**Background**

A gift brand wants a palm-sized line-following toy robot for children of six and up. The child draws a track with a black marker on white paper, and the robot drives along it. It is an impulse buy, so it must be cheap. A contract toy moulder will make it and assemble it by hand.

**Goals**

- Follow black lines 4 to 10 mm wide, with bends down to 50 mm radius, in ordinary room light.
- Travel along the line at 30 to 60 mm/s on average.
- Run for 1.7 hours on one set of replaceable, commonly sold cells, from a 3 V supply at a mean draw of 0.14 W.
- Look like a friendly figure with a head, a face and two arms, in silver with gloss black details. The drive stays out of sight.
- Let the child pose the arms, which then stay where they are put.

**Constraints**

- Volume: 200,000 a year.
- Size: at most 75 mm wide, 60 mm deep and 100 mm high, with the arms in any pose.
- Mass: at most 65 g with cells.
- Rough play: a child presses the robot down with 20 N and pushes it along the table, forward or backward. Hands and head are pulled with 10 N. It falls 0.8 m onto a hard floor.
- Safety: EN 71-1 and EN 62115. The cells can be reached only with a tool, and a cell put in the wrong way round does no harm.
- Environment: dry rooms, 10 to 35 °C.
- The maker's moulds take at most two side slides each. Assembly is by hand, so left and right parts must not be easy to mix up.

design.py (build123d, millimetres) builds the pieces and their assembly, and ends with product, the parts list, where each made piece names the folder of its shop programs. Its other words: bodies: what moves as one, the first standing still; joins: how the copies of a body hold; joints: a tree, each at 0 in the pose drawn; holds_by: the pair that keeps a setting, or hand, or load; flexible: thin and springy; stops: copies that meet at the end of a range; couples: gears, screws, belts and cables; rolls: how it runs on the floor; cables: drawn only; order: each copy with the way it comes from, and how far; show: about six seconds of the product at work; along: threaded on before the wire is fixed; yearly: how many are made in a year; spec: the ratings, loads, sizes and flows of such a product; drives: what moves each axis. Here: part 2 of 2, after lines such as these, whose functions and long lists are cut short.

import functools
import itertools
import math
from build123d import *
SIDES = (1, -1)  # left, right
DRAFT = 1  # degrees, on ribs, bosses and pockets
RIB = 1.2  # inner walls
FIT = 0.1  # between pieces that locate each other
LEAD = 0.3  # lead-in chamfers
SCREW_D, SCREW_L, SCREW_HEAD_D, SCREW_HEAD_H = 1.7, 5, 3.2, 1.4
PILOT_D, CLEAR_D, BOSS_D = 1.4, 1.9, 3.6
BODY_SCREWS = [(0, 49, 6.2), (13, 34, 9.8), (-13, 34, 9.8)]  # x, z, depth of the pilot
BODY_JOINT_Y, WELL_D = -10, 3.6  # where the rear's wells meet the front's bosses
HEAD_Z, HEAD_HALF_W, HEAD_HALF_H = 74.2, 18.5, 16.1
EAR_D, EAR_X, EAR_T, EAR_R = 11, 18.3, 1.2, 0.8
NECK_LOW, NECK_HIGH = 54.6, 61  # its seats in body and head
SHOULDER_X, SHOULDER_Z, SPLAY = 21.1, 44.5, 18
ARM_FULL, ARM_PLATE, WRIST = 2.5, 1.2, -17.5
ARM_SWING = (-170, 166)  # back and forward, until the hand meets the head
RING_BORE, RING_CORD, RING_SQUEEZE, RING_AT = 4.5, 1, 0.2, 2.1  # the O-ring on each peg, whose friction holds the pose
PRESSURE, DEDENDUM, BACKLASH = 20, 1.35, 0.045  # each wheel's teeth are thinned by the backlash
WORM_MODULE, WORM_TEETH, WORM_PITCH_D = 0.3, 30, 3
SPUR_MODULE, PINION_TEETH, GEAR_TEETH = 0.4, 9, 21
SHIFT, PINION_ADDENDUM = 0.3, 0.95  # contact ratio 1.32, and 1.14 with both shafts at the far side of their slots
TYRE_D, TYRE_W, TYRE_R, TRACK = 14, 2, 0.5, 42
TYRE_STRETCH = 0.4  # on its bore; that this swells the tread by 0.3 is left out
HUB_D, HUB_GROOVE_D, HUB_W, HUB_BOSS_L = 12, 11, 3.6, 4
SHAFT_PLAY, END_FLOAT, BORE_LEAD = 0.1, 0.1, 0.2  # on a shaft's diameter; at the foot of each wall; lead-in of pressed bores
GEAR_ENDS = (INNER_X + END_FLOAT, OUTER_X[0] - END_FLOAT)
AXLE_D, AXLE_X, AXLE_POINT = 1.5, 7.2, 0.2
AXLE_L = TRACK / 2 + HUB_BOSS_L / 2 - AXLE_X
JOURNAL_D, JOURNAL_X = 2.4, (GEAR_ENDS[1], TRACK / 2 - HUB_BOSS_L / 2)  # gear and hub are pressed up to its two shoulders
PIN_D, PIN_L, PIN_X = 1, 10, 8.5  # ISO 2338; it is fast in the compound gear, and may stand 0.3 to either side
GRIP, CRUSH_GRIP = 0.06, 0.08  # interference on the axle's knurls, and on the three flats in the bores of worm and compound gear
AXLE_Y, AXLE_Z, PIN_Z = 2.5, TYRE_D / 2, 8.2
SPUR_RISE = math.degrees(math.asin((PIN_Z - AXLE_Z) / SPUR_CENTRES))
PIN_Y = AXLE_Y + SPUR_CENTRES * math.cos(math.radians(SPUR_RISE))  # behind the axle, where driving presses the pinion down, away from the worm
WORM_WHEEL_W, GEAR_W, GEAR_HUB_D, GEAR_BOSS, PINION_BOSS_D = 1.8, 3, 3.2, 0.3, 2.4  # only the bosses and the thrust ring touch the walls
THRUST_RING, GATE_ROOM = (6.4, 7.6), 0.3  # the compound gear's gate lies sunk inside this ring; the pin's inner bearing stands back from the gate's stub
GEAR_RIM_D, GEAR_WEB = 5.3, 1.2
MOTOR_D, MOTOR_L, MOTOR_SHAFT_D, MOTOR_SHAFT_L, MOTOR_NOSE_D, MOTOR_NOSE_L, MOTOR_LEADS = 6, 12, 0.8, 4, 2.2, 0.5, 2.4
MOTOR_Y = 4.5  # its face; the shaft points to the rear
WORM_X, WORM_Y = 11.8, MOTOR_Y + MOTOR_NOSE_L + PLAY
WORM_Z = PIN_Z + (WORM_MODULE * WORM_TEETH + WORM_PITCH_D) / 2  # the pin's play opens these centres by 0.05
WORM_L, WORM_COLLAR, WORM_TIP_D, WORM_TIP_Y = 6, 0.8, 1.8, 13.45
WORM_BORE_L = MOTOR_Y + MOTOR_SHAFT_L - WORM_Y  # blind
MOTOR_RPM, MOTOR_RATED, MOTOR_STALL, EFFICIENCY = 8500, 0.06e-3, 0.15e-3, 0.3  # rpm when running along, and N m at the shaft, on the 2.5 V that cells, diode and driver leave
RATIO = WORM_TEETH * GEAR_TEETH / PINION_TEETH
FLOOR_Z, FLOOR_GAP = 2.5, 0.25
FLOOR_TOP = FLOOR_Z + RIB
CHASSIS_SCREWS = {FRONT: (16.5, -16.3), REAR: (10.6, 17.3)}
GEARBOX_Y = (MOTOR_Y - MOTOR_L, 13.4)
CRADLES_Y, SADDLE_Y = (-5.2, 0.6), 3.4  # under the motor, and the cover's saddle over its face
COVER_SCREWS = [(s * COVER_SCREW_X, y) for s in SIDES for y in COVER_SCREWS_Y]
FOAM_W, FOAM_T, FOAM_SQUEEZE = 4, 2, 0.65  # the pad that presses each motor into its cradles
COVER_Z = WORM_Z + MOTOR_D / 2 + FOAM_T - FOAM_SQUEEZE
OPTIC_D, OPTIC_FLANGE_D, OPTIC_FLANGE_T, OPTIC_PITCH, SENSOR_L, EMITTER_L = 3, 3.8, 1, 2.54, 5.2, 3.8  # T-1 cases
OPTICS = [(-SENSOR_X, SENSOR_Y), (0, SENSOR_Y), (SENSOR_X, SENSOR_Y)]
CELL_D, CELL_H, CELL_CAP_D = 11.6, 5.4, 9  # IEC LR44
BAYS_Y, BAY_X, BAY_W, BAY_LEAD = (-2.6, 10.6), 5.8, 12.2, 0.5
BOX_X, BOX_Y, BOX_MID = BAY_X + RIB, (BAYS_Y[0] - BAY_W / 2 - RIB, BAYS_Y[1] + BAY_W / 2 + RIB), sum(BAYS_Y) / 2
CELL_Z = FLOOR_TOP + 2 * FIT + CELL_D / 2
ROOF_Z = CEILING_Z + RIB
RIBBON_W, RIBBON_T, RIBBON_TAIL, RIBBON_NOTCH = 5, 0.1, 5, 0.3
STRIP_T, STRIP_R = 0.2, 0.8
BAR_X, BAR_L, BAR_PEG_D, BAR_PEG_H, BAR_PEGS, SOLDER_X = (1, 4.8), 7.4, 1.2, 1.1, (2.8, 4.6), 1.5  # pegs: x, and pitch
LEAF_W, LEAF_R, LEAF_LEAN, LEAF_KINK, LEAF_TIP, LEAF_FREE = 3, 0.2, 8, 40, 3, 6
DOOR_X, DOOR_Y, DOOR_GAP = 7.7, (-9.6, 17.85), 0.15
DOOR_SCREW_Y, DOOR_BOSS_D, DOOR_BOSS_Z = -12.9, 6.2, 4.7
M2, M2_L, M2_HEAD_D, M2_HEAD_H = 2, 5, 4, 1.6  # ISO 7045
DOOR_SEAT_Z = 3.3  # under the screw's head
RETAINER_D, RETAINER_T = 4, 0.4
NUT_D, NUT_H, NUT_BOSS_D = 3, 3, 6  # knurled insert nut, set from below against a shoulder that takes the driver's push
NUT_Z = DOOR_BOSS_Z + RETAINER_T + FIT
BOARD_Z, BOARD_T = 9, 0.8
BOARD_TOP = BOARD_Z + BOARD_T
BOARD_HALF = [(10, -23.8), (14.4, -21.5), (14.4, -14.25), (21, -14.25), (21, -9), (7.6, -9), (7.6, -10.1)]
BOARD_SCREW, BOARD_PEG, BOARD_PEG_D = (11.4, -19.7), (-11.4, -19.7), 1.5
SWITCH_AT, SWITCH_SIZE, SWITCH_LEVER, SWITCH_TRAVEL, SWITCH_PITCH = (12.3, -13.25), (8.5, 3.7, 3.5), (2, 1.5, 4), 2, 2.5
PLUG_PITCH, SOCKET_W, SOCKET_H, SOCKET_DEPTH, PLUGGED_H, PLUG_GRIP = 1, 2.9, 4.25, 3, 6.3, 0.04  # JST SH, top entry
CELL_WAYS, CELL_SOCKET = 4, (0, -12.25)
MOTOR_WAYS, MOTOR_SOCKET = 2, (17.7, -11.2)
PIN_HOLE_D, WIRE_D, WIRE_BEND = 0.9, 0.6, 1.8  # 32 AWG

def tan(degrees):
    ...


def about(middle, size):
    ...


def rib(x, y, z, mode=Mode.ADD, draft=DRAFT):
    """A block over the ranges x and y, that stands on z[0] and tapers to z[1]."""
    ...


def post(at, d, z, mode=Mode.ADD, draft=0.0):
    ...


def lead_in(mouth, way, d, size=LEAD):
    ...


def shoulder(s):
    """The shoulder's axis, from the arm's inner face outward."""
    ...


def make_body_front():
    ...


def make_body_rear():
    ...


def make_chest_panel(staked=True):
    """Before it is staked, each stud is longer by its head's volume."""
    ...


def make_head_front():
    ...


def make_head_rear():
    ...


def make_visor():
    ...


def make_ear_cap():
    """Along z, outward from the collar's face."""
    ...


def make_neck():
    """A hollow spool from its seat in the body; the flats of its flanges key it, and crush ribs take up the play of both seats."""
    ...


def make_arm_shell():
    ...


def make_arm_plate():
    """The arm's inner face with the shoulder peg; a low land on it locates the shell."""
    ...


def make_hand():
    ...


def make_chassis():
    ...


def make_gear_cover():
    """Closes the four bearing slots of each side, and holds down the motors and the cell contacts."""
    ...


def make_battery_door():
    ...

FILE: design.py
# ---------------------------------------------------------------- drive: z along the shaft, outward from the cell box

def spur_outline(module, teeth, shift=0.0, addendum=1.0):
    """Involute teeth with round roots, the first on +x."""
    pitch, angle = module * teeth / 2, math.radians(PRESSURE)
    base, tip, root = pitch * math.cos(angle), pitch + module * (addendum + shift), pitch - module * (DEDENDUM - shift)
    foot = min(base, root + 0.45 * module)  # where the root's arc begins

    def involute(a):
        return math.tan(a) - a

    def flank(r, tooth, way):
        half = (module * (math.pi / 2 + 2 * shift * math.tan(angle)) - BACKLASH) / (2 * pitch) + involute(angle) - involute(math.acos(base / max(r, base)))
        if r < base and shift < 0:  # the wheel's teeth don't neck under the base circle
            half *= base / r
        return r * math.cos(tooth + way * half), r * math.sin(tooth + way * half)
    with BuildSketch() as outline:
        with BuildLine():
            for k in range(teeth):
                tooth, gap, following = (2 * math.pi * n / teeth for n in (k, k + 0.5, k + 1))
                for way in SIDES:
                    ThreePointArc(*[flank(r, tooth, way) for r in (base, (base + tip) / 2, tip)])
                    if foot < base:
                        Line(flank(foot, tooth, way), flank(base, tooth, way))
                RadiusArc(flank(tip, tooth, 1), flank(tip, tooth, -1), tip)
                ThreePointArc(flank(foot, tooth, 1), (root * math.cos(gap), root * math.sin(gap)), flank(foot, following, -1))
        make_face()
    return outline.sketch


def crush_bore(d):
    """A little wider than its shaft, with three flats that the shaft crushes."""
    with BuildSketch() as bore:
        Circle((d + FIT) / 2)
        RegularPolygon((d - CRUSH_GRIP) / 2, 3, major_radius=False, mode=Mode.INTERSECT)
    return bore.sketch


def make_compound_gear():
    """The worm's wheel, whose teeth slant by the worm's lead angle, and the pinion in one; z = 0 is the wheel's inner face."""
    origin = WORM_X - WORM_WHEEL_W / 2
    inner, outer = (x - origin for x in GEAR_ENDS)
    twist = math.degrees(2 * WORM_WHEEL_W / (WORM_PITCH_D * WORM_TEETH))
    wheel, pinion = spur_outline(WORM_MODULE, WORM_TEETH), spur_outline(SPUR_MODULE, PINION_TEETH, SHIFT, PINION_ADDENDUM)
    bore = crush_bore(PIN_D)
    with BuildPart() as gear:
        add(Solid.extrude_linear_with_rotation(wheel.face().rotate(Axis.Z, -twist / 2), (0, 0, 0), (0, 0, WORM_WHEEL_W), twist))
        extrude(Pos(0, 0, WORM_WHEEL_W) * pinion, outer - GEAR_BOSS / 2 - WORM_WHEEL_W, dir=(0, 0, 1))
        post((0, 0), THRUST_RING[1], (0, inner))
        post((0, 0), THRUST_RING[0], (0, inner), Mode.SUBTRACT)
        post((0, 0), PINION_BOSS_D, (inner, outer))
        extrude(Pos(0, 0, inner) * bore, outer - inner, dir=(0, 0, 1), mode=Mode.SUBTRACT)
        lead_in((0, 0, inner), (0, 0, 1), PIN_D - 2 * CRUSH_GRIP, LEAD)
    return gear.part


def make_axle_gear():
    """Rim, web and hub; z = 0 is the inner face."""
    teeth, outer = spur_outline(SPUR_MODULE, GEAR_TEETH, -SHIFT), GEAR_W + GEAR_BOSS
    with BuildPart() as gear:
        extrude(teeth, GEAR_W, dir=(0, 0, 1))
        for face, web in zip((0, GEAR_W), about(GEAR_W / 2, GEAR_WEB)):
            post((0, 0), GEAR_RIM_D, (face, web), Mode.SUBTRACT)
        post((0, 0), GEAR_HUB_D, (0, outer))
        post((0, 0), AXLE_D - GRIP, (0, outer), Mode.SUBTRACT)
        lead_in((0, 0, outer), (0, 0, -1), AXLE_D - GRIP, BORE_LEAD)
    return gear.part


def make_worm():
    """One start, right hand; z = 0 is the end toward the motor. It is pressed on until the shaft meets the floor of its bore."""
    lead, pitch = math.pi * WORM_MODULE, WORM_PITCH_D / 2
    root, tip = pitch - 1.25 * WORM_MODULE, pitch + WORM_MODULE
    corners = ((root, -1), (tip + FIT, -1), (tip + FIT, 1), (root, 1))
    gap = Face(Wire.make_polygon([(r, 0, way * (lead / 4 + (r - pitch) * tan(PRESSURE))) for r, way in corners]))
    turn, bore = Solid.sweep(gap, Wire([Edge.make_helix(lead, lead, pitch)]), is_frenet=True), crush_bore(MOTOR_SHAFT_D)
    with BuildPart() as thrust_end:
        post((0, 0), WORM_TIP_D, (WORM_L, WORM_TIP_Y - WORM_Y))
        fillet(thrust_end.edges().group_by(Axis.Z)[-1], WORM_TIP_D / 3)
        post((0, 0), 2 * (tip - FIT), (WORM_L, WORM_L + WORM_COLLAR))
    with BuildPart() as worm:
        post((0, 0), 2 * tip, (0, WORM_L))
        for k in range(-1, math.ceil(WORM_L / lead) + 1):
            add(Pos(0, 0, k * lead) * turn, mode=Mode.SUBTRACT)
        add(thrust_end.part)
        extrude(bore, WORM_BORE_L, dir=(0, 0, 1), mode=Mode.SUBTRACT)
        lead_in((0, 0, 0), (0, 0, 1), MOTOR_SHAFT_D - 2 * CRUSH_GRIP, LEAD)
    return worm.part


def make_half_axle():
    """Knurled under the gear and under the hub, which stop on the shoulders of the journal between them."""
    with BuildPart() as axle:
        Cylinder(AXLE_D / 2, AXLE_L, align=(Align.CENTER, Align.CENTER, Align.MIN))
        chamfer(axle.edges().filter_by(GeomType.CIRCLE), AXLE_POINT)
        post((0, 0), JOURNAL_D, [x - AXLE_X for x in JOURNAL_X])
    return axle.part


def make_wheel_hub():
    """About its middle plane: rim with the tyre's groove, web, and boss."""
    bore, boss, rim = (AXLE_D - GRIP) / 2, GEAR_HUB_D / 2 + FIT, HUB_GROOVE_D / 2 - 1
    half = [(bore, HUB_BOSS_L / 2 - BORE_LEAD), (bore + BORE_LEAD, HUB_BOSS_L / 2), (boss, HUB_BOSS_L / 2), (boss, 0.5), (rim, 0.5), (rim, HUB_W / 2),
            (HUB_D / 2 - LEAD, HUB_W / 2), (HUB_D / 2, HUB_W / 2 - LEAD), (HUB_D / 2, TYRE_W / 2), (HUB_GROOVE_D / 2, TYRE_W / 2)]
    with BuildPart() as hub:
        with BuildSketch(Plane.XZ):
            Polygon(*[(r, -z) for r, z in half], *half[::-1], align=None)
        revolve(axis=Axis.Z)
        with PolarLocations((boss + rim) / 2, 4, 45):
            Hole(0.7)
    return hub.part


def make_tyre():
    with BuildPart() as tyre:
        Cylinder(TYRE_D / 2, TYRE_W)
        fillet(tyre.edges().filter_by(GeomType.CIRCLE), TYRE_R)
        Hole((HUB_GROOVE_D - TYRE_STRETCH) / 2)
    return tyre.part


# ---------------------------------------------------------------- contacts and board

def leaf_sizes():
    """Where the leaf's first bend starts, and its straight length down to the kink that touches the cell."""
    lean, mid = math.radians(LEAF_LEAN), STRIP_R + STRIP_T
    straight = (ROOF_Z - STRIP_R - mid * math.sin(lean) - STRIP_R * math.sin(lean) - CELL_Z) / math.cos(lean)
    return CELL_H + mid - (mid + STRIP_R) * math.cos(lean) + straight * math.sin(lean), straight


def make_cell_contact():
    """A tag that lies on the cell box, with a spring leaf down into the bay; z = 0 is its underside. Its lead is soldered on before it is fitted."""
    start, straight = leaf_sizes()
    radius = STRIP_R + STRIP_T / 2
    with BuildPart() as contact:
        with BuildSketch():
            with Locations((sum(BAR_X) / 2, 0)):
                RectangleRounded(BAR_X[1] - BAR_X[0], BAR_L, 0.5)
            with Locations((BAR_PEGS[0], 0)), GridLocations(0, BAR_PEGS[1], 1, 2):
                Circle((BAR_PEG_D + FIT) / 2, mode=Mode.SUBTRACT)
        extrude(amount=STRIP_T)
        with BuildSketch(Plane.XZ):
            with BuildLine():
                flat = Line((BAR_X[1], STRIP_T / 2), (start, STRIP_T / 2))
                bend = JernArc(flat @ 1, flat % 1, radius, -90 - LEAF_LEAN)
                leaf = PolarLine(bend @ 1, straight, direction=bend % 1)
                kink = JernArc(leaf @ 1, leaf % 1, radius, LEAF_KINK)
                PolarLine(kink @ 1, LEAF_TIP, direction=kink % 1)
            trace(line_width=STRIP_T)
        extrude(amount=LEAF_W / 2, both=True)
    return contact.part


def board_outline():
    with BuildSketch() as outline:
        Polygon(*BOARD_HALF, *[(-x, y) for x, y in BOARD_HALF[::-1]], align=None)
        fillet(outline.vertices(), 0.5)
    return outline.sketch


def make_circuit_board():
    with BuildPart() as board:
        extrude(board_outline(), BOARD_T, dir=(0, 0, 1))
        with Locations(*OPTICS), GridLocations(OPTIC_PITCH, 0, 2, 1):
            Hole(PIN_HOLE_D / 2)
        with Locations(SWITCH_AT), GridLocations(0, SWITCH_PITCH, 1, 3):
            Hole(PIN_HOLE_D / 2)
        with Locations(BOARD_SCREW):
            Hole(CLEAR_D / 2)
        with Locations(BOARD_PEG):
            Hole((BOARD_PEG_D + FIT) / 2)
    return board.part


# ---------------------------------------------------------------- bought parts

def pan_head_screw(d, length, head_d, head_h, point):
    with BuildPart() as screw:
        with BuildSketch(Plane.XZ) as half:
            Polygon((0, head_h), (0, -length), (point[0] / 2, -length), (d / 2, point[1] - length), (d / 2, 0), (head_d / 2, 0), (head_d / 2, head_h), align=None)
            fillet(half.vertices().group_by(Axis.Y)[-1].sort_by(Axis.X)[-1], head_h / 2)
        revolve(axis=Axis.Z)
        for size in ((d, d / 4), (d / 4, d)):  # cross recess
            rib(about(0, size[0]), about(0, size[1]), (head_h, head_h / 3), Mode.SUBTRACT, 0)
    return screw.part


def make_tapping_screw():
    return pan_head_screw(SCREW_D, SCREW_L, SCREW_HEAD_D, SCREW_HEAD_H, (0.3, 1.35))


def make_door_screw():
    return pan_head_screw(M2, M2_L, M2_HEAD_D, M2_HEAD_H, (1.5, 0.25))


def make_door_nut():
    with BuildPart() as nut:
        post((0, 0), NUT_D, (-NUT_H, 0))
        Hole(M2 / 2)
    return nut.part


def make_screw_retainer():
    with BuildPart() as washer:
        post((0, 0), RETAINER_D, (0, RETAINER_T))
        Hole(M2 / 2)
    return washer.part


def make_friction_ring():
    with BuildPart() as ring:
        Torus((RING_BORE + RING_CORD) / 2, RING_CORD / 2)
    return ring.part


def make_motor_pad():
    with BuildPart() as pad:
        rib(about(0, FOAM_W), about(0, FOAM_W), (0, -FOAM_T), draft=0)
    return pad.part


def make_gear_pin():
    with BuildPart() as pin:
        post((0, 0), PIN_D, (0, PIN_L))
        chamfer(pin.edges().filter_by(GeomType.CIRCLE), 0.1)
    return pin.part


def make_motor_can():
    with BuildPart() as can:
        post((0, 0), MOTOR_D, (-MOTOR_L, 0))
        fillet(can.edges().group_by(Axis.Z)[-1], 0.4)
        post((0, 0), MOTOR_NOSE_D, (0, MOTOR_NOSE_L))
        post((0, 0), MOTOR_D - 1, (-MOTOR_L, 0.4 - MOTOR_L), Mode.SUBTRACT)  # the brush cap lies inside the rim
        post((0, 0), MOTOR_SHAFT_D + 0.06, (MOTOR_NOSE_L, 2 - MOTOR_L), Mode.SUBTRACT)
    return can.part


def make_motor_shaft():
    with BuildPart() as shaft:
        post((0, 0), MOTOR_SHAFT_D, (2.1 - MOTOR_L, MOTOR_SHAFT_L))
        chamfer(shaft.edges().group_by(Axis.Z)[-1], 0.1)
    return shaft.part


def make_cell():
    """z = 0 is the can's floor, which is plus; the cap is minus."""
    with BuildPart() as cell:
        post((0, 0), CELL_D, (0, CELL_H - 0.5))
        fillet(cell.edges().filter_by(GeomType.CIRCLE), 0.4)
        post((0, 0), CELL_CAP_D, (CELL_H - 0.5, CELL_H), draft=20)
    return cell.part


def make_pull_ribbon():
    """Glued over the wall between the bays, and led round each pair of cells; a pull on a tail lifts that pair out."""
    wall, r = BOX_MID - BAYS_Y[0] - BAY_W / 2, CELL_Z - FLOOR_TOP  # half the wall's edge; the ribbon's outer radius
    low, centre = FLOOR_TOP + RIBBON_NOTCH, BAYS_Y[1] - BOX_MID
    wall += RIBBON_NOTCH * tan(DRAFT)
    with BuildPart() as ribbon:
        with BuildSketch(Plane.YZ):
            with BuildLine():
                for inset, end in ((0, low), (RIBBON_T, low - RIBBON_T)):
                    Polyline((0, end), (wall + inset, end), (centre - r + inset, CELL_Z))
                    ThreePointArc((centre - r + inset, CELL_Z), (centre + r - inset, CELL_Z), (centre, FLOOR_TOP + inset))
                    Line((centre, FLOOR_TOP + inset), (centre - RIBBON_TAIL, FLOOR_TOP + inset))
                Line((0, low), (0, low - RIBBON_T))
                Line((centre - RIBBON_TAIL, FLOOR_TOP), (centre - RIBBON_TAIL, FLOOR_TOP + RIBBON_T))
            make_face()
        extrude(amount=RIBBON_W / 2, both=True)
        mirror(about=Plane.XZ)
    return ribbon.part


def optic(length, tip_r):
    """A T-1 case, its flange on z = 0, its leads clipped."""
    with BuildPart() as case:
        post((0, 0), OPTIC_FLANGE_D, (0, OPTIC_FLANGE_T))
        post((0, 0), OPTIC_D, (0, length))
        fillet(case.edges().group_by(Axis.Z)[-1], tip_r)
        for s in SIDES:
            rib(about(s * OPTIC_PITCH / 2, 0.5), about(0, 0.5), (0, -BOARD_T - 1), draft=0)
    return case.part


def make_emitter():
    return optic(EMITTER_L, 2 * FIT)


def make_phototransistor():
    return optic(SENSOR_L, OPTIC_D / 2 - FIT)


def plug_nose(ways, grow=0.0):
    """The section that goes into the socket; two ribs on one side key it."""
    length, width = (ways + 1) * PLUG_PITCH + grow, SOCKET_W - 1.3 + grow
    with BuildSketch() as nose:
        Rectangle(length, width)
        with Locations((0, width / 2)), GridLocations(ways * PLUG_PITCH, 0, 2, 1):
            Rectangle(0.5 + grow, 0.6)
    return nose.sketch


def socket(ways):
    mouth = plug_nose(ways)
    with BuildPart() as body:
        rib(about(0, (ways + 2) * PLUG_PITCH), about(0, SOCKET_W), (0, SOCKET_H), draft=0)
        extrude(Pos(0, 0, SOCKET_H - SOCKET_DEPTH) * mouth, SOCKET_DEPTH, mode=Mode.SUBTRACT)
    return body.part


def plug(ways):
    """As it sits in its socket; z = 0 is the board."""
    nose = plug_nose(ways, PLUG_GRIP)
    with BuildPart() as body:
        extrude(Pos(0, 0, SOCKET_H - SOCKET_DEPTH + FIT) * nose, SOCKET_DEPTH - FIT)
        chamfer(body.edges().group_by(Axis.Z)[0], 0.15)
        rib(about(0, (ways + 2) * PLUG_PITCH), about(0, SOCKET_W - FIT), (SOCKET_H, PLUGGED_H), draft=0)
    return body.part


def make_cell_socket():
    return socket(CELL_WAYS)


def make_cell_plug():
    return plug(CELL_WAYS)


def make_motor_socket():
    return socket(MOTOR_WAYS)


def make_motor_plug():
    return plug(MOTOR_WAYS)


def make_switch_body():
    (length, width, height), lever = SWITCH_SIZE, SWITCH_LEVER
    with BuildPart() as body:
        rib(about(0, length - 0.4), about(0, width - 0.4), (0, height), draft=0)
        rib(about(0, length), about(0, width), (0.8, height), draft=0)  # steel frame
        rib(about(0, lever[0] + SWITCH_TRAVEL + 2 * FIT), about(0, lever[1] + 2 * FIT), (height, height - 1), Mode.SUBTRACT, 0)
        for k in (-1, 0, 1):
            rib(about(k * SWITCH_PITCH, 0.6), about(0, 0.4), (0, -3.2), draft=0)
    return body.part


def make_switch_lever():
    with BuildPart() as lever:
        rib(about(-SWITCH_TRAVEL / 2, SWITCH_LEVER[0]), about(0, SWITCH_LEVER[1]), (SWITCH_SIZE[2] - 0.95, SWITCH_SIZE[2] + SWITCH_LEVER[2]), draft=0)
    return lever.part


# ---------------------------------------------------------------- places

def place(at, way, x_dir=None):
    return Plane(at, x_dir=x_dir, z_dir=way).location


def arm_place(s):
    axis = shoulder(s)
    return place(axis.position + axis.direction * ARM_PLATE, (-s * tan(SPLAY), 0, 1), (0, -s, 0))


def shaft_place(s, x, y, z):
    """On a shaft of that side; its x points from the axle to the gear pin."""
    return place((s * x, y, z), (s, 0, 0), (0, PIN_Y - AXLE_Y, PIN_Z - AXLE_Z))


def motor_place(s, y):
    """On a motor's axis, turned so that the worm's groove takes the top tooth of its wheel."""
    tooth_y = PIN_Y + WORM_MODULE * WORM_TEETH / 2 * math.radians((90 - SPUR_RISE) % (360 / WORM_TEETH))
    return place((s * WORM_X, y, WORM_Z), (0, 1, 0), (0, 0, -1)) * Rot(0, 0, -360 * (tooth_y - WORM_Y) / (math.pi * WORM_MODULE))


def motor_lead(s, k):
    """From the brush cap through the notch in the front wall, and in a bow down into pole k of the plug."""
    x, cap, top = s * WORM_X + (k - 0.5) * MOTOR_LEADS, GEARBOX_Y[0] + 0.4, BOARD_TOP + PLUGGED_H
    pole, y = s * MOTOR_SOCKET[0] + (k - 0.5) * PLUG_PITCH, MOTOR_SOCKET[1]
    span = abs(pole - x) / 2
    return [((x, cap, WORM_Z), (0, -1, 0)), ((x, y + WIRE_BEND + FIT, WORM_Z), (0, -1, 0)), ((x, y, WORM_Z + WIRE_BEND + FIT), (0, 0, 1)), ((x, y, top + 2), (0, 0, 1)),
            (((x + pole) / 2, y, top + 2 + span), (s, 0, 0)), ((pole, y, top + 2), (0, 0, -1)), ((pole, y, top), (0, 0, -1))]


def cell_lead(s, k):
    """From the tag of bay k along the roof, under the cover, and down into the plug."""
    pole, low, top = s * (1.5 - k) * PLUG_PITCH, ROOF_Z + STRIP_T + WIRE_D / 2, BOARD_TOP + PLUGGED_H
    return [((s * SOLDER_X, BAYS_Y[k], low), (0, -1, 0)), ((pole, BAYS_Y[0] - BAR_L / 2 if k == 0 else BOX_MID, low), (0, -1, 0)),
            ((pole, CELL_SOCKET[1] + WIRE_BEND + FIT, top + WIRE_BEND + FIT), (0, -1, 0)), ((pole, CELL_SOCKET[1], top), (0, 0, -1))]


def cable(finish, points):
    return {"d": WIRE_D, "finish": finish, "through": [["frame", list(at), list(way)] for at, way in points]}


def made(name, material, finish, **more):
    return {name: {"folder": name.lower().replace(" ", "_"), "material": material, "finish": finish, **more}}


def copies(name, *numbers):
    return [f"{name}-{n}" for n in numbers]


def step(names, way=None, travel=None, **more):
    return {"put": names if isinstance(names, list) else [names], **({"from": list(way), "travel": travel} if way else {}), **more}


SILVER, BLACK, WHITE = "silver paint", "#141414 plastic", "white plastic"
MOTOR = "coreless motor 6 x 12, shaft 0.8 x 4, 3 V, 30 ohm, 12000 rpm without load, clockwise seen from the shaft's end with red on plus"
SWITCH = "slide switch SPDT, 8.5 x 3.7, 2 mm travel, lever 4"
SOCKETS = ["Cell socket-1", *copies("Motor socket", 1, 2)]
HANDS = list(zip((1, 2), SIDES, ("left", "right")))  # copy number, side, name
UP, DOWN, AHEAD, BACK = (0, 0, 1), (0, 0, -1), (0, -1, 0), (0, 1, 0)
ROLL_IN = {"at": [0, PIN_Y - SPUR_MODULE * PINION_TEETH / 2, PIN_Z + 0.2], "axis": [1, 0, 0], "angle": 42}  # the pinion rolls down the axle gear, and its pin into the slots

product = {
    "name": "Line-following toy robot",
    "yearly": 200000,
    "pieces": {
        **made("Body front", "ABS", SILVER), **made("Body rear", "ABS", SILVER), **made("Chest panel", "ABS", BLACK, set=True),
        **made("Head front", "ABS", SILVER), **made("Head rear", "ABS", SILVER), **made("Visor", "ABS", "#202020 plastic"),
        **made("Ear cap", "ABS", BLACK), **made("Neck", "ABS", BLACK),
        **made("Arm shell", "ABS", SILVER), **made("Arm plate", "ABS", SILVER), **made("Hand", "ABS", BLACK),
        **made("Chassis", "ABS", BLACK), **made("Gear cover", "ABS", BLACK), **made("Battery door", "ABS", BLACK),
        **made("Worm", "acetal (POM)", WHITE), **made("Compound gear", "PA6-GF30", WHITE), **made("Axle gear", "acetal (POM)", WHITE),
        **made("Half axle", "cold-heading steel C10C", "nickel"), **made("Wheel hub", "acetal (POM)", WHITE), **made("Tyre", "silicone", "black rubber"),
        **made("Cell contact", "spring steel", "nickel", flexible=True), **made("Circuit board", "FR4", "green"),
        "Motor can": {"bought": MOTOR, "material": "steel, nickel plated", "finish": "nickel", "grams": 1.33},
        "Motor shaft": {"bought": MOTOR, "material": "stainless steel", "finish": "steel", "grams": 0.07},
        "Gear pin": {"bought": "ISO2338 1x10"},
        "Motor pad": {"bought": f"self-adhesive EVA foam pad {FOAM_W} x {FOAM_W} x {FOAM_T}", "material": "foam", "finish": "black rubber", "grams": 0.004},
        "Friction ring": {"bought": f"ORING {RING_BORE}x{RING_CORD}"},
        "Cell": {"bought": "alkaline button cell LR44, 1.5 V, 0.13 Ah", "material": "steel, nickel plated", "finish": "nickel", "grams": 2},
        "Pull ribbon": {"bought": f"polyester ribbon {RIBBON_W} x {RIBBON_T}, hot-cut to 80", "material": "fabric", "finish": "red fabric", "grams": 0.04, "flexible": True},
        "Emitter": {"bought": "infrared LED 3 mm, flat top, 940 nm, 120 degree beam, 1.2 V 8 mA", "material": "epoxy", "finish": "clear", "grams": 0.1},
        "Phototransistor": {"bought": "phototransistor 3 mm SFH309FA-4 (one sensitivity group), with daylight filter", "material": "epoxy", "finish": "black plastic", "grams": 0.1},
        "Cell socket": {"bought": "socket JST SH BM04B-SRSS-TB, 4 poles, 1 A", "material": "nylon", "finish": WHITE, "grams": 0.09},
        "Cell plug": {"bought": "keyed plug JST SHR-04V-S-B, 4 poles, 1 A, crimped on leads", "material": "nylon", "finish": WHITE, "grams": 0.06},
        "Motor socket": {"bought": "socket JST SH BM02B-SRSS-TB, 2 poles, 1 A", "material": "nylon", "finish": WHITE, "grams": 0.06},
        "Motor plug": {"bought": "keyed plug JST SHR-02V-S-B, 2 poles, 1 A, crimped on leads", "material": "nylon", "finish": WHITE, "grams": 0.04},
        "Switch body": {"bought": SWITCH, "material": "zinc steel", "finish": "zinc steel", "grams": 0.24},
        "Switch lever": {"bought": SWITCH, "material": "pom", "finish": "black plastic", "grams": 0.04},
        "Tapping screw": {"bought": "TAPPING 1.7x5"},
        "Door screw": {"bought": "ISO7045 M2x5"},
        "Door nut": {"bought": f"INSERT M{M2}x{NUT_H}"},
        "Screw retainer": {"bought": "nylon retaining washer for a captive M2 screw", "material": "nylon", "finish": WHITE, "grams": 0.01},
    },
    "bodies": {
        "frame": ["Chassis-1"],
        **{f"{name} arm": [f"Arm shell-{n}", f"Arm plate-{n}", f"Hand-{n}", f"Friction ring-{n}"] for n, _, name in HANDS},
        **{f"{name} wheel": [f"Half axle-{n}", f"Axle gear-{n}", f"Wheel hub-{n}", f"Tyre-{n}"] for n, _, name in HANDS},
        **{f"{name} gear": [f"Compound gear-{n}", f"Gear pin-{n}"] for n, _, name in HANDS},
        **{f"{name} rotor": [f"Motor shaft-{n}", f"Worm-{n}"] for n, _, name in HANDS},
        "lever": ["Switch lever-1"],
    },
    "joins": [
        ["Chest panel-1", "Body front-1", "stake"], ["Visor-1", "Head front-1", "glue"], ["Head rear-1", "Head front-1", "glue"],
        ["Neck-1", "Head front-1", "glue"],  # below, the body's screws draw both seats over the neck's crush ribs
        ["Cell plug-1", "Cell socket-1", "press"], ["Pull ribbon-1", "Chassis-1", "glue"],
        ["Door nut-1", "Chassis-1", "press"], *[[pad, "Gear cover-1", "glue"] for pad in copies("Motor pad", 1, 2)],
        *[[part, "Circuit board-1", "solder"] for part in ("Emitter-1", "Phototransistor-1", "Phototransistor-2", "Switch body-1", *SOCKETS)],
        *[[f"{a}-{n}", f"{b}-{n}", how] for n in (1, 2) for a, b, how in (
            ("Arm plate", "Arm shell", "glue"), ("Hand", "Arm shell", "glue"), ("Worm", "Motor shaft", "press"),
            ("Axle gear", "Half axle", "press"), ("Wheel hub", "Half axle", "press"), ("Compound gear", "Gear pin", "press"), ("Motor plug", "Motor socket", "press"),
            ("Friction ring", "Arm plate", "press"), ("Tyre", "Wheel hub", "press"))],  # these two are stretched on
    ],
    "joints": [
        *[{"name": f"{name} wheel", "type": "hinge", "on": "frame", "moves": f"{name} wheel", "at": [s * TRACK / 2, AXLE_Y, AXLE_Z], "axis": [1, 0, 0]} for _, s, name in HANDS],
        *[{"name": f"{name} gear", "type": "hinge", "on": "frame", "moves": f"{name} gear", "at": [s * WORM_X, PIN_Y, PIN_Z], "axis": [1, 0, 0]} for _, s, name in HANDS],
        *[{"name": f"{name} rotor", "type": "hinge", "on": "frame", "moves": f"{name} rotor", "at": [s * WORM_X, MOTOR_Y, WORM_Z], "axis": list(BACK)} for _, s, name in HANDS],
        *[{"name": f"{name} shoulder", "type": "hinge", "on": "frame", "moves": f"{name} arm", "at": list(shoulder(s).position), "axis": list(shoulder(s).direction * -s),
           "range": list(ARM_SWING), "holds_by": [f"Friction ring-{n}", "Body rear-1"]} for n, s, name in HANDS],  # both halves squeeze the ring
        {"name": "switch", "type": "slide", "on": "frame", "moves": "lever", "at": [*SWITCH_AT, BOARD_Z - SWITCH_SIZE[2]], "axis": list(BACK), "range": [0, SWITCH_TRAVEL]},
    ],
    "stops": [{"joint": f"{name} shoulder", "at": end, "between": [f"Hand-{n}", half]}
              for n, _, name in HANDS for end, half in zip(ARM_SWING, ("Head rear-1", "Head front-1"))],
    "couples": [
        *[{"follows": f"{name} gear", "drive": f"{name} wheel", "ratio": -GEAR_TEETH / PINION_TEETH, "between": [f"Compound gear-{n}", f"Axle gear-{n}"]} for n, _, name in HANDS],
        *[{"follows": f"{name} rotor", "drive": f"{name} gear", "ratio": WORM_TEETH, "between": [f"Worm-{n}", f"Compound gear-{n}"]} for n, _, name in HANDS],
    ],
    "drives": [{"joint": f"{name} wheel", "by": [f"Motor can-{n}", f"Motor shaft-{n}"], "rated": round(MOTOR_RATED * RATIO * EFFICIENCY, 6),
                "peak": round(MOTOR_STALL * RATIO * EFFICIENCY, 6), "speed": round(MOTOR_RPM * 6 / RATIO)} for n, _, name in HANDS],
    "rolls": {"along": list(AHEAD), "wheels": [[f"{name} wheel", f"Tyre-{n}"] for n, _, name in HANDS]},
    # Supply: 3 V from two pairs of LR44, 45 mA at the rated torque and 0.09 A with a motor stalled.
    # Each pair has its own two contacts and leads to the plug J1 (1 A): minus, right and black, to J1.1 and J1.2; plus, left and red, to J1.3 and J1.4.
    # The pairs meet only behind a Schottky diode each (D4, D5, 1 A), so no current flows round a reversed or flat pair, and none backward through the board.
    # The resettable fuse F1 (0.2 A) and the slide switch SW1 follow in the plus rail; SW1 cuts the drives and all else.
    # Left motor: PNP driver Q3 (0.5 A), plug J2. Right motor: PNP driver Q4, plug J3. Red is pole 1 and plus: clockwise, which drives ahead. Each has a flyback diode and 100 nF.
    # Trimmer RV1 balances the two sensors, up to 3 to 1; it is set over white paper before the chassis goes into the body.
    "cables": [
        *[cable(finish, cell_lead(s, k)) for s, finish in zip(SIDES, ("red plastic", "black plastic")) for k in range(len(BAYS_Y))],
        *[cable(finish, motor_lead(s, k)) for s in SIDES for k, finish in enumerate(("red plastic", "blue plastic"))],
    ],

    "order": [
        *[{"group": f"{name} wheel", "steps": [step(f"Half axle-{n}"), step(f"Axle gear-{n}", (-s, 0, 0), 12), step(f"Wheel hub-{n}", (s, 0, 0), 6), step(f"Tyre-{n}", (s, 0, 0), 5)]} for n, s, name in HANDS],
        *[{"group": f"{name} gear", "steps": [step(f"Compound gear-{n}"), step(f"Gear pin-{n}", (-s, 0, 0), 12)]} for n, s, name in HANDS],
        *[{"group": f"{name} motor", "steps": [step([f"Motor can-{n}", f"Motor shaft-{n}"]), step(f"Worm-{n}", BACK, 6)]} for n, _, name in HANDS],
        {"group": "board", "steps": [step("Circuit board-1"), step(SOCKETS, UP, 5), step(["Emitter-1", *copies("Phototransistor", 1, 2)], DOWN, 5), step(["Switch body-1", "Switch lever-1"], DOWN, 6)]},
        {"group": "cover", "steps": [step("Gear cover-1"), step(copies("Motor pad", 1, 2), DOWN, 10)]},
        {"group": "running gear", "steps": [
            step("Chassis-1"), step("Door nut-1", DOWN, 8), step("Pull ribbon-1", DOWN, 16), step(copies("Cell contact", 1, 2, 3, 4), UP, 14),
            *[step(f"@{name} wheel", UP, 22) for _, _, name in HANDS],
            *[step(f"@{name} gear", turn=ROLL_IN, path=[[0, 0.4, 0.1], [0, 0, 18]]) for _, _, name in HANDS],
            *[step(f"@{name} motor", UP, 12) for _, _, name in HANDS],
            step("@cover", UP, 14), step(copies("Tapping screw", 1, 2, 3, 4), UP, 8),
            step("@board", UP, 22), step("Tapping screw-5", UP, 18), step(["Cell plug-1", *copies("Motor plug", 1, 2)], UP, 8)]},
        {"group": "head", "steps": [step("Head front-1"), step("Visor-1", AHEAD, 15), step([*copies("Ear cap", 1, 2), "Neck-1"], BACK, 12), step("Head rear-1", BACK, 12)]},
        *[{"group": f"{name} arm", "steps": [step(f"Arm shell-{n}"), step(f"Arm plate-{n}", -shoulder(s).direction, 8), step(f"Hand-{n}", (s * tan(SPLAY), 0, -1), 6),
                                             step(f"Friction ring-{n}", -shoulder(s).direction, 7)]} for n, s, name in HANDS],
        step("Body front-1"), step("Chest panel-1", AHEAD, 30),
        step("@head", BACK, 20), step(["@left arm", "@right arm"], BACK, 12),
        step("Body rear-1", BACK, 30), step(copies("Tapping screw", 6, 7, 8), BACK, 42),
        step("@running gear", DOWN, 24), step(copies("Tapping screw", 9, 10, 11, 12), DOWN, 12),
        step(copies("Cell", 1, 3), DOWN, 18), step(copies("Cell", 2, 4), DOWN, 18),
        step("Screw retainer-1", DOWN, 8),  # the screw cuts its thread into it, and from then on both stay with the door
        step("Battery door-1", turn={"at": [0, DOOR_Y[1], FLOOR_Z], "axis": [1, 0, 0], "angle": 25}, path=[[0, -2, -0.9], [0, 0, -8]]),
        step("Door screw-1", DOWN, 10),
    ],
    "show": [
        {"move": {"switch": SWITCH_TRAVEL}, "seconds": 0.4},
        {"move": {"left shoulder": 140, "right shoulder": 70}, "seconds": 1.2},
        {"move": {"roll": 150}, "seconds": 3.3, "steady": True},
        {"move": {"left shoulder": 0, "right shoulder": 0}, "seconds": 1.1},
    ],
    "spec": {"size": [65, 50, 90], "grams": 55, "volts": 3, "watts": 0.14, "run_hours": 1.7},
}

if __name__ == "__main__":
    head = Pos(0, 0, HEAD_Z)
    switch = place((*SWITCH_AT, BOARD_Z), DOWN, BACK)
    ear_cap, arm_shell, arm_plate, hand = make_ear_cap(), make_arm_shell(), make_arm_plate(), make_hand()
    worm, compound_gear, axle_gear, half_axle = make_worm(), make_compound_gear(), make_axle_gear(), make_half_axle()
    wheel_hub, tyre, gear_pin, motor_can, motor_shaft = make_wheel_hub(), make_tyre(), make_gear_pin(), make_motor_can(), make_motor_shaft()
    cell_contact, cell, phototransistor, screw = make_cell_contact(), make_cell(), make_phototransistor(), make_tapping_screw()
    friction_ring, motor_pad, motor_socket, motor_plug = make_friction_ring(), make_motor_pad(), make_motor_socket(), make_motor_plug()
    motor_sockets = [Pos(s * MOTOR_SOCKET[0], MOTOR_SOCKET[1], BOARD_TOP) for s in SIDES]
    assembly = Compound(children=[
        Location() * make_body_front(),  # Body front-1
        Location() * make_body_rear(),  # Body rear-1
        Location() * make_chest_panel(),  # Chest panel-1
        head * make_head_front(),  # Head front-1
        head * make_head_rear(),  # Head rear-1
        head * make_visor(),  # Visor-1
        *[place((s * EAR_X, 0, HEAD_Z), (s, 0, 0)) * ear_cap for s in SIDES],  # Ear cap
        Pos(0, 0, NECK_LOW) * make_neck(),  # Neck-1
        *[arm_place(s) * arm_shell for s in SIDES],  # Arm shell
        *[arm_place(s) * arm_plate for s in SIDES],  # Arm plate
        *[arm_place(s) * hand for s in SIDES],  # Hand
        *[place(shoulder(s).position - shoulder(s).direction * RING_AT, shoulder(s).direction) * friction_ring for s in SIDES],  # Friction ring
        Location() * make_chassis(),  # Chassis-1
        Location() * make_gear_cover(),  # Gear cover-1
        Location() * make_battery_door(),  # Battery door-1
        *[motor_place(s, MOTOR_Y) * motor_can for s in SIDES],  # Motor can
        *[motor_place(s, MOTOR_Y) * motor_shaft for s in SIDES],  # Motor shaft
        *[Pos(s * WORM_X, sum(CRADLES_Y) / 2, COVER_Z) * motor_pad for s in SIDES],  # Motor pad
        *[motor_place(s, WORM_Y) * worm for s in SIDES],  # Worm
        *[shaft_place(s, PIN_X, PIN_Y, PIN_Z) * gear_pin for s in SIDES],  # Gear pin
        *[shaft_place(s, WORM_X - WORM_WHEEL_W / 2, PIN_Y, PIN_Z) * compound_gear for s in SIDES],  # Compound gear
        *[shaft_place(s, AXLE_X, AXLE_Y, AXLE_Z) * half_axle for s in SIDES],  # Half axle
        *[shaft_place(s, GEAR_ENDS[1] - GEAR_W - GEAR_BOSS, AXLE_Y, AXLE_Z) * axle_gear for s in SIDES],  # Axle gear
        *[shaft_place(s, TRACK / 2, AXLE_Y, AXLE_Z) * wheel_hub for s in SIDES],  # Wheel hub
        *[shaft_place(s, TRACK / 2, AXLE_Y, AXLE_Z) * tyre for s in SIDES],  # Tyre
        *[Location((0, y, ROOF_Z), turn) * cell_contact for y in BAYS_Y for turn in (0, 180)],  # Cell contact
        *[place((x, y, CELL_Z), (-1, 0, 0)) * cell for y in BAYS_Y for x in (CELL_H, 0)],  # Cell
        Pos(0, BOX_MID, 0) * make_pull_ribbon(),  # Pull ribbon-1
        Pos(0, 0, BOARD_Z) * make_circuit_board(),  # Circuit board-1
        Pos(*CELL_SOCKET, BOARD_TOP) * make_cell_socket(),  # Cell socket-1
        Pos(*CELL_SOCKET, BOARD_TOP) * make_cell_plug(),  # Cell plug-1
        *[at * motor_socket for at in motor_sockets],  # Motor socket
        *[at * motor_plug for at in motor_sockets],  # Motor plug
        place((*OPTICS[1], BOARD_Z), DOWN, (1, 0, 0)) * make_emitter(),  # Emitter-1
        *[place((*at, BOARD_Z), DOWN, (1, 0, 0)) * phototransistor for at in (OPTICS[2], OPTICS[0])],  # Phototransistor
        switch * make_switch_body(),  # Switch body-1
        switch * make_switch_lever(),  # Switch lever-1
        *[Pos(*at, COVER_Z + RIB) * screw for at in COVER_SCREWS],  # Tapping screw
        Pos(*BOARD_SCREW, BOARD_TOP) * screw,  # Tapping screw
        *[place((x, BODY_JOINT_Y + RIB, z), BACK) * screw for x, z, _ in BODY_SCREWS],  # Tapping screw
        *[place((s * x, y, FLOOR_TOP), DOWN) * screw for x, y in CHASSIS_SCREWS.values() for s in SIDES],  # Tapping screw
        place((0, DOOR_SCREW_Y, DOOR_SEAT_Z), DOWN) * make_door_screw(),  # Door screw-1
        Pos(0, DOOR_SCREW_Y, DOOR_BOSS_Z + FIT / 2) * make_screw_retainer(),  # Screw retainer-1
        place((0, DOOR_SCREW_Y, NUT_Z), DOWN) * make_door_nut(),  # Door nut-1
    ])
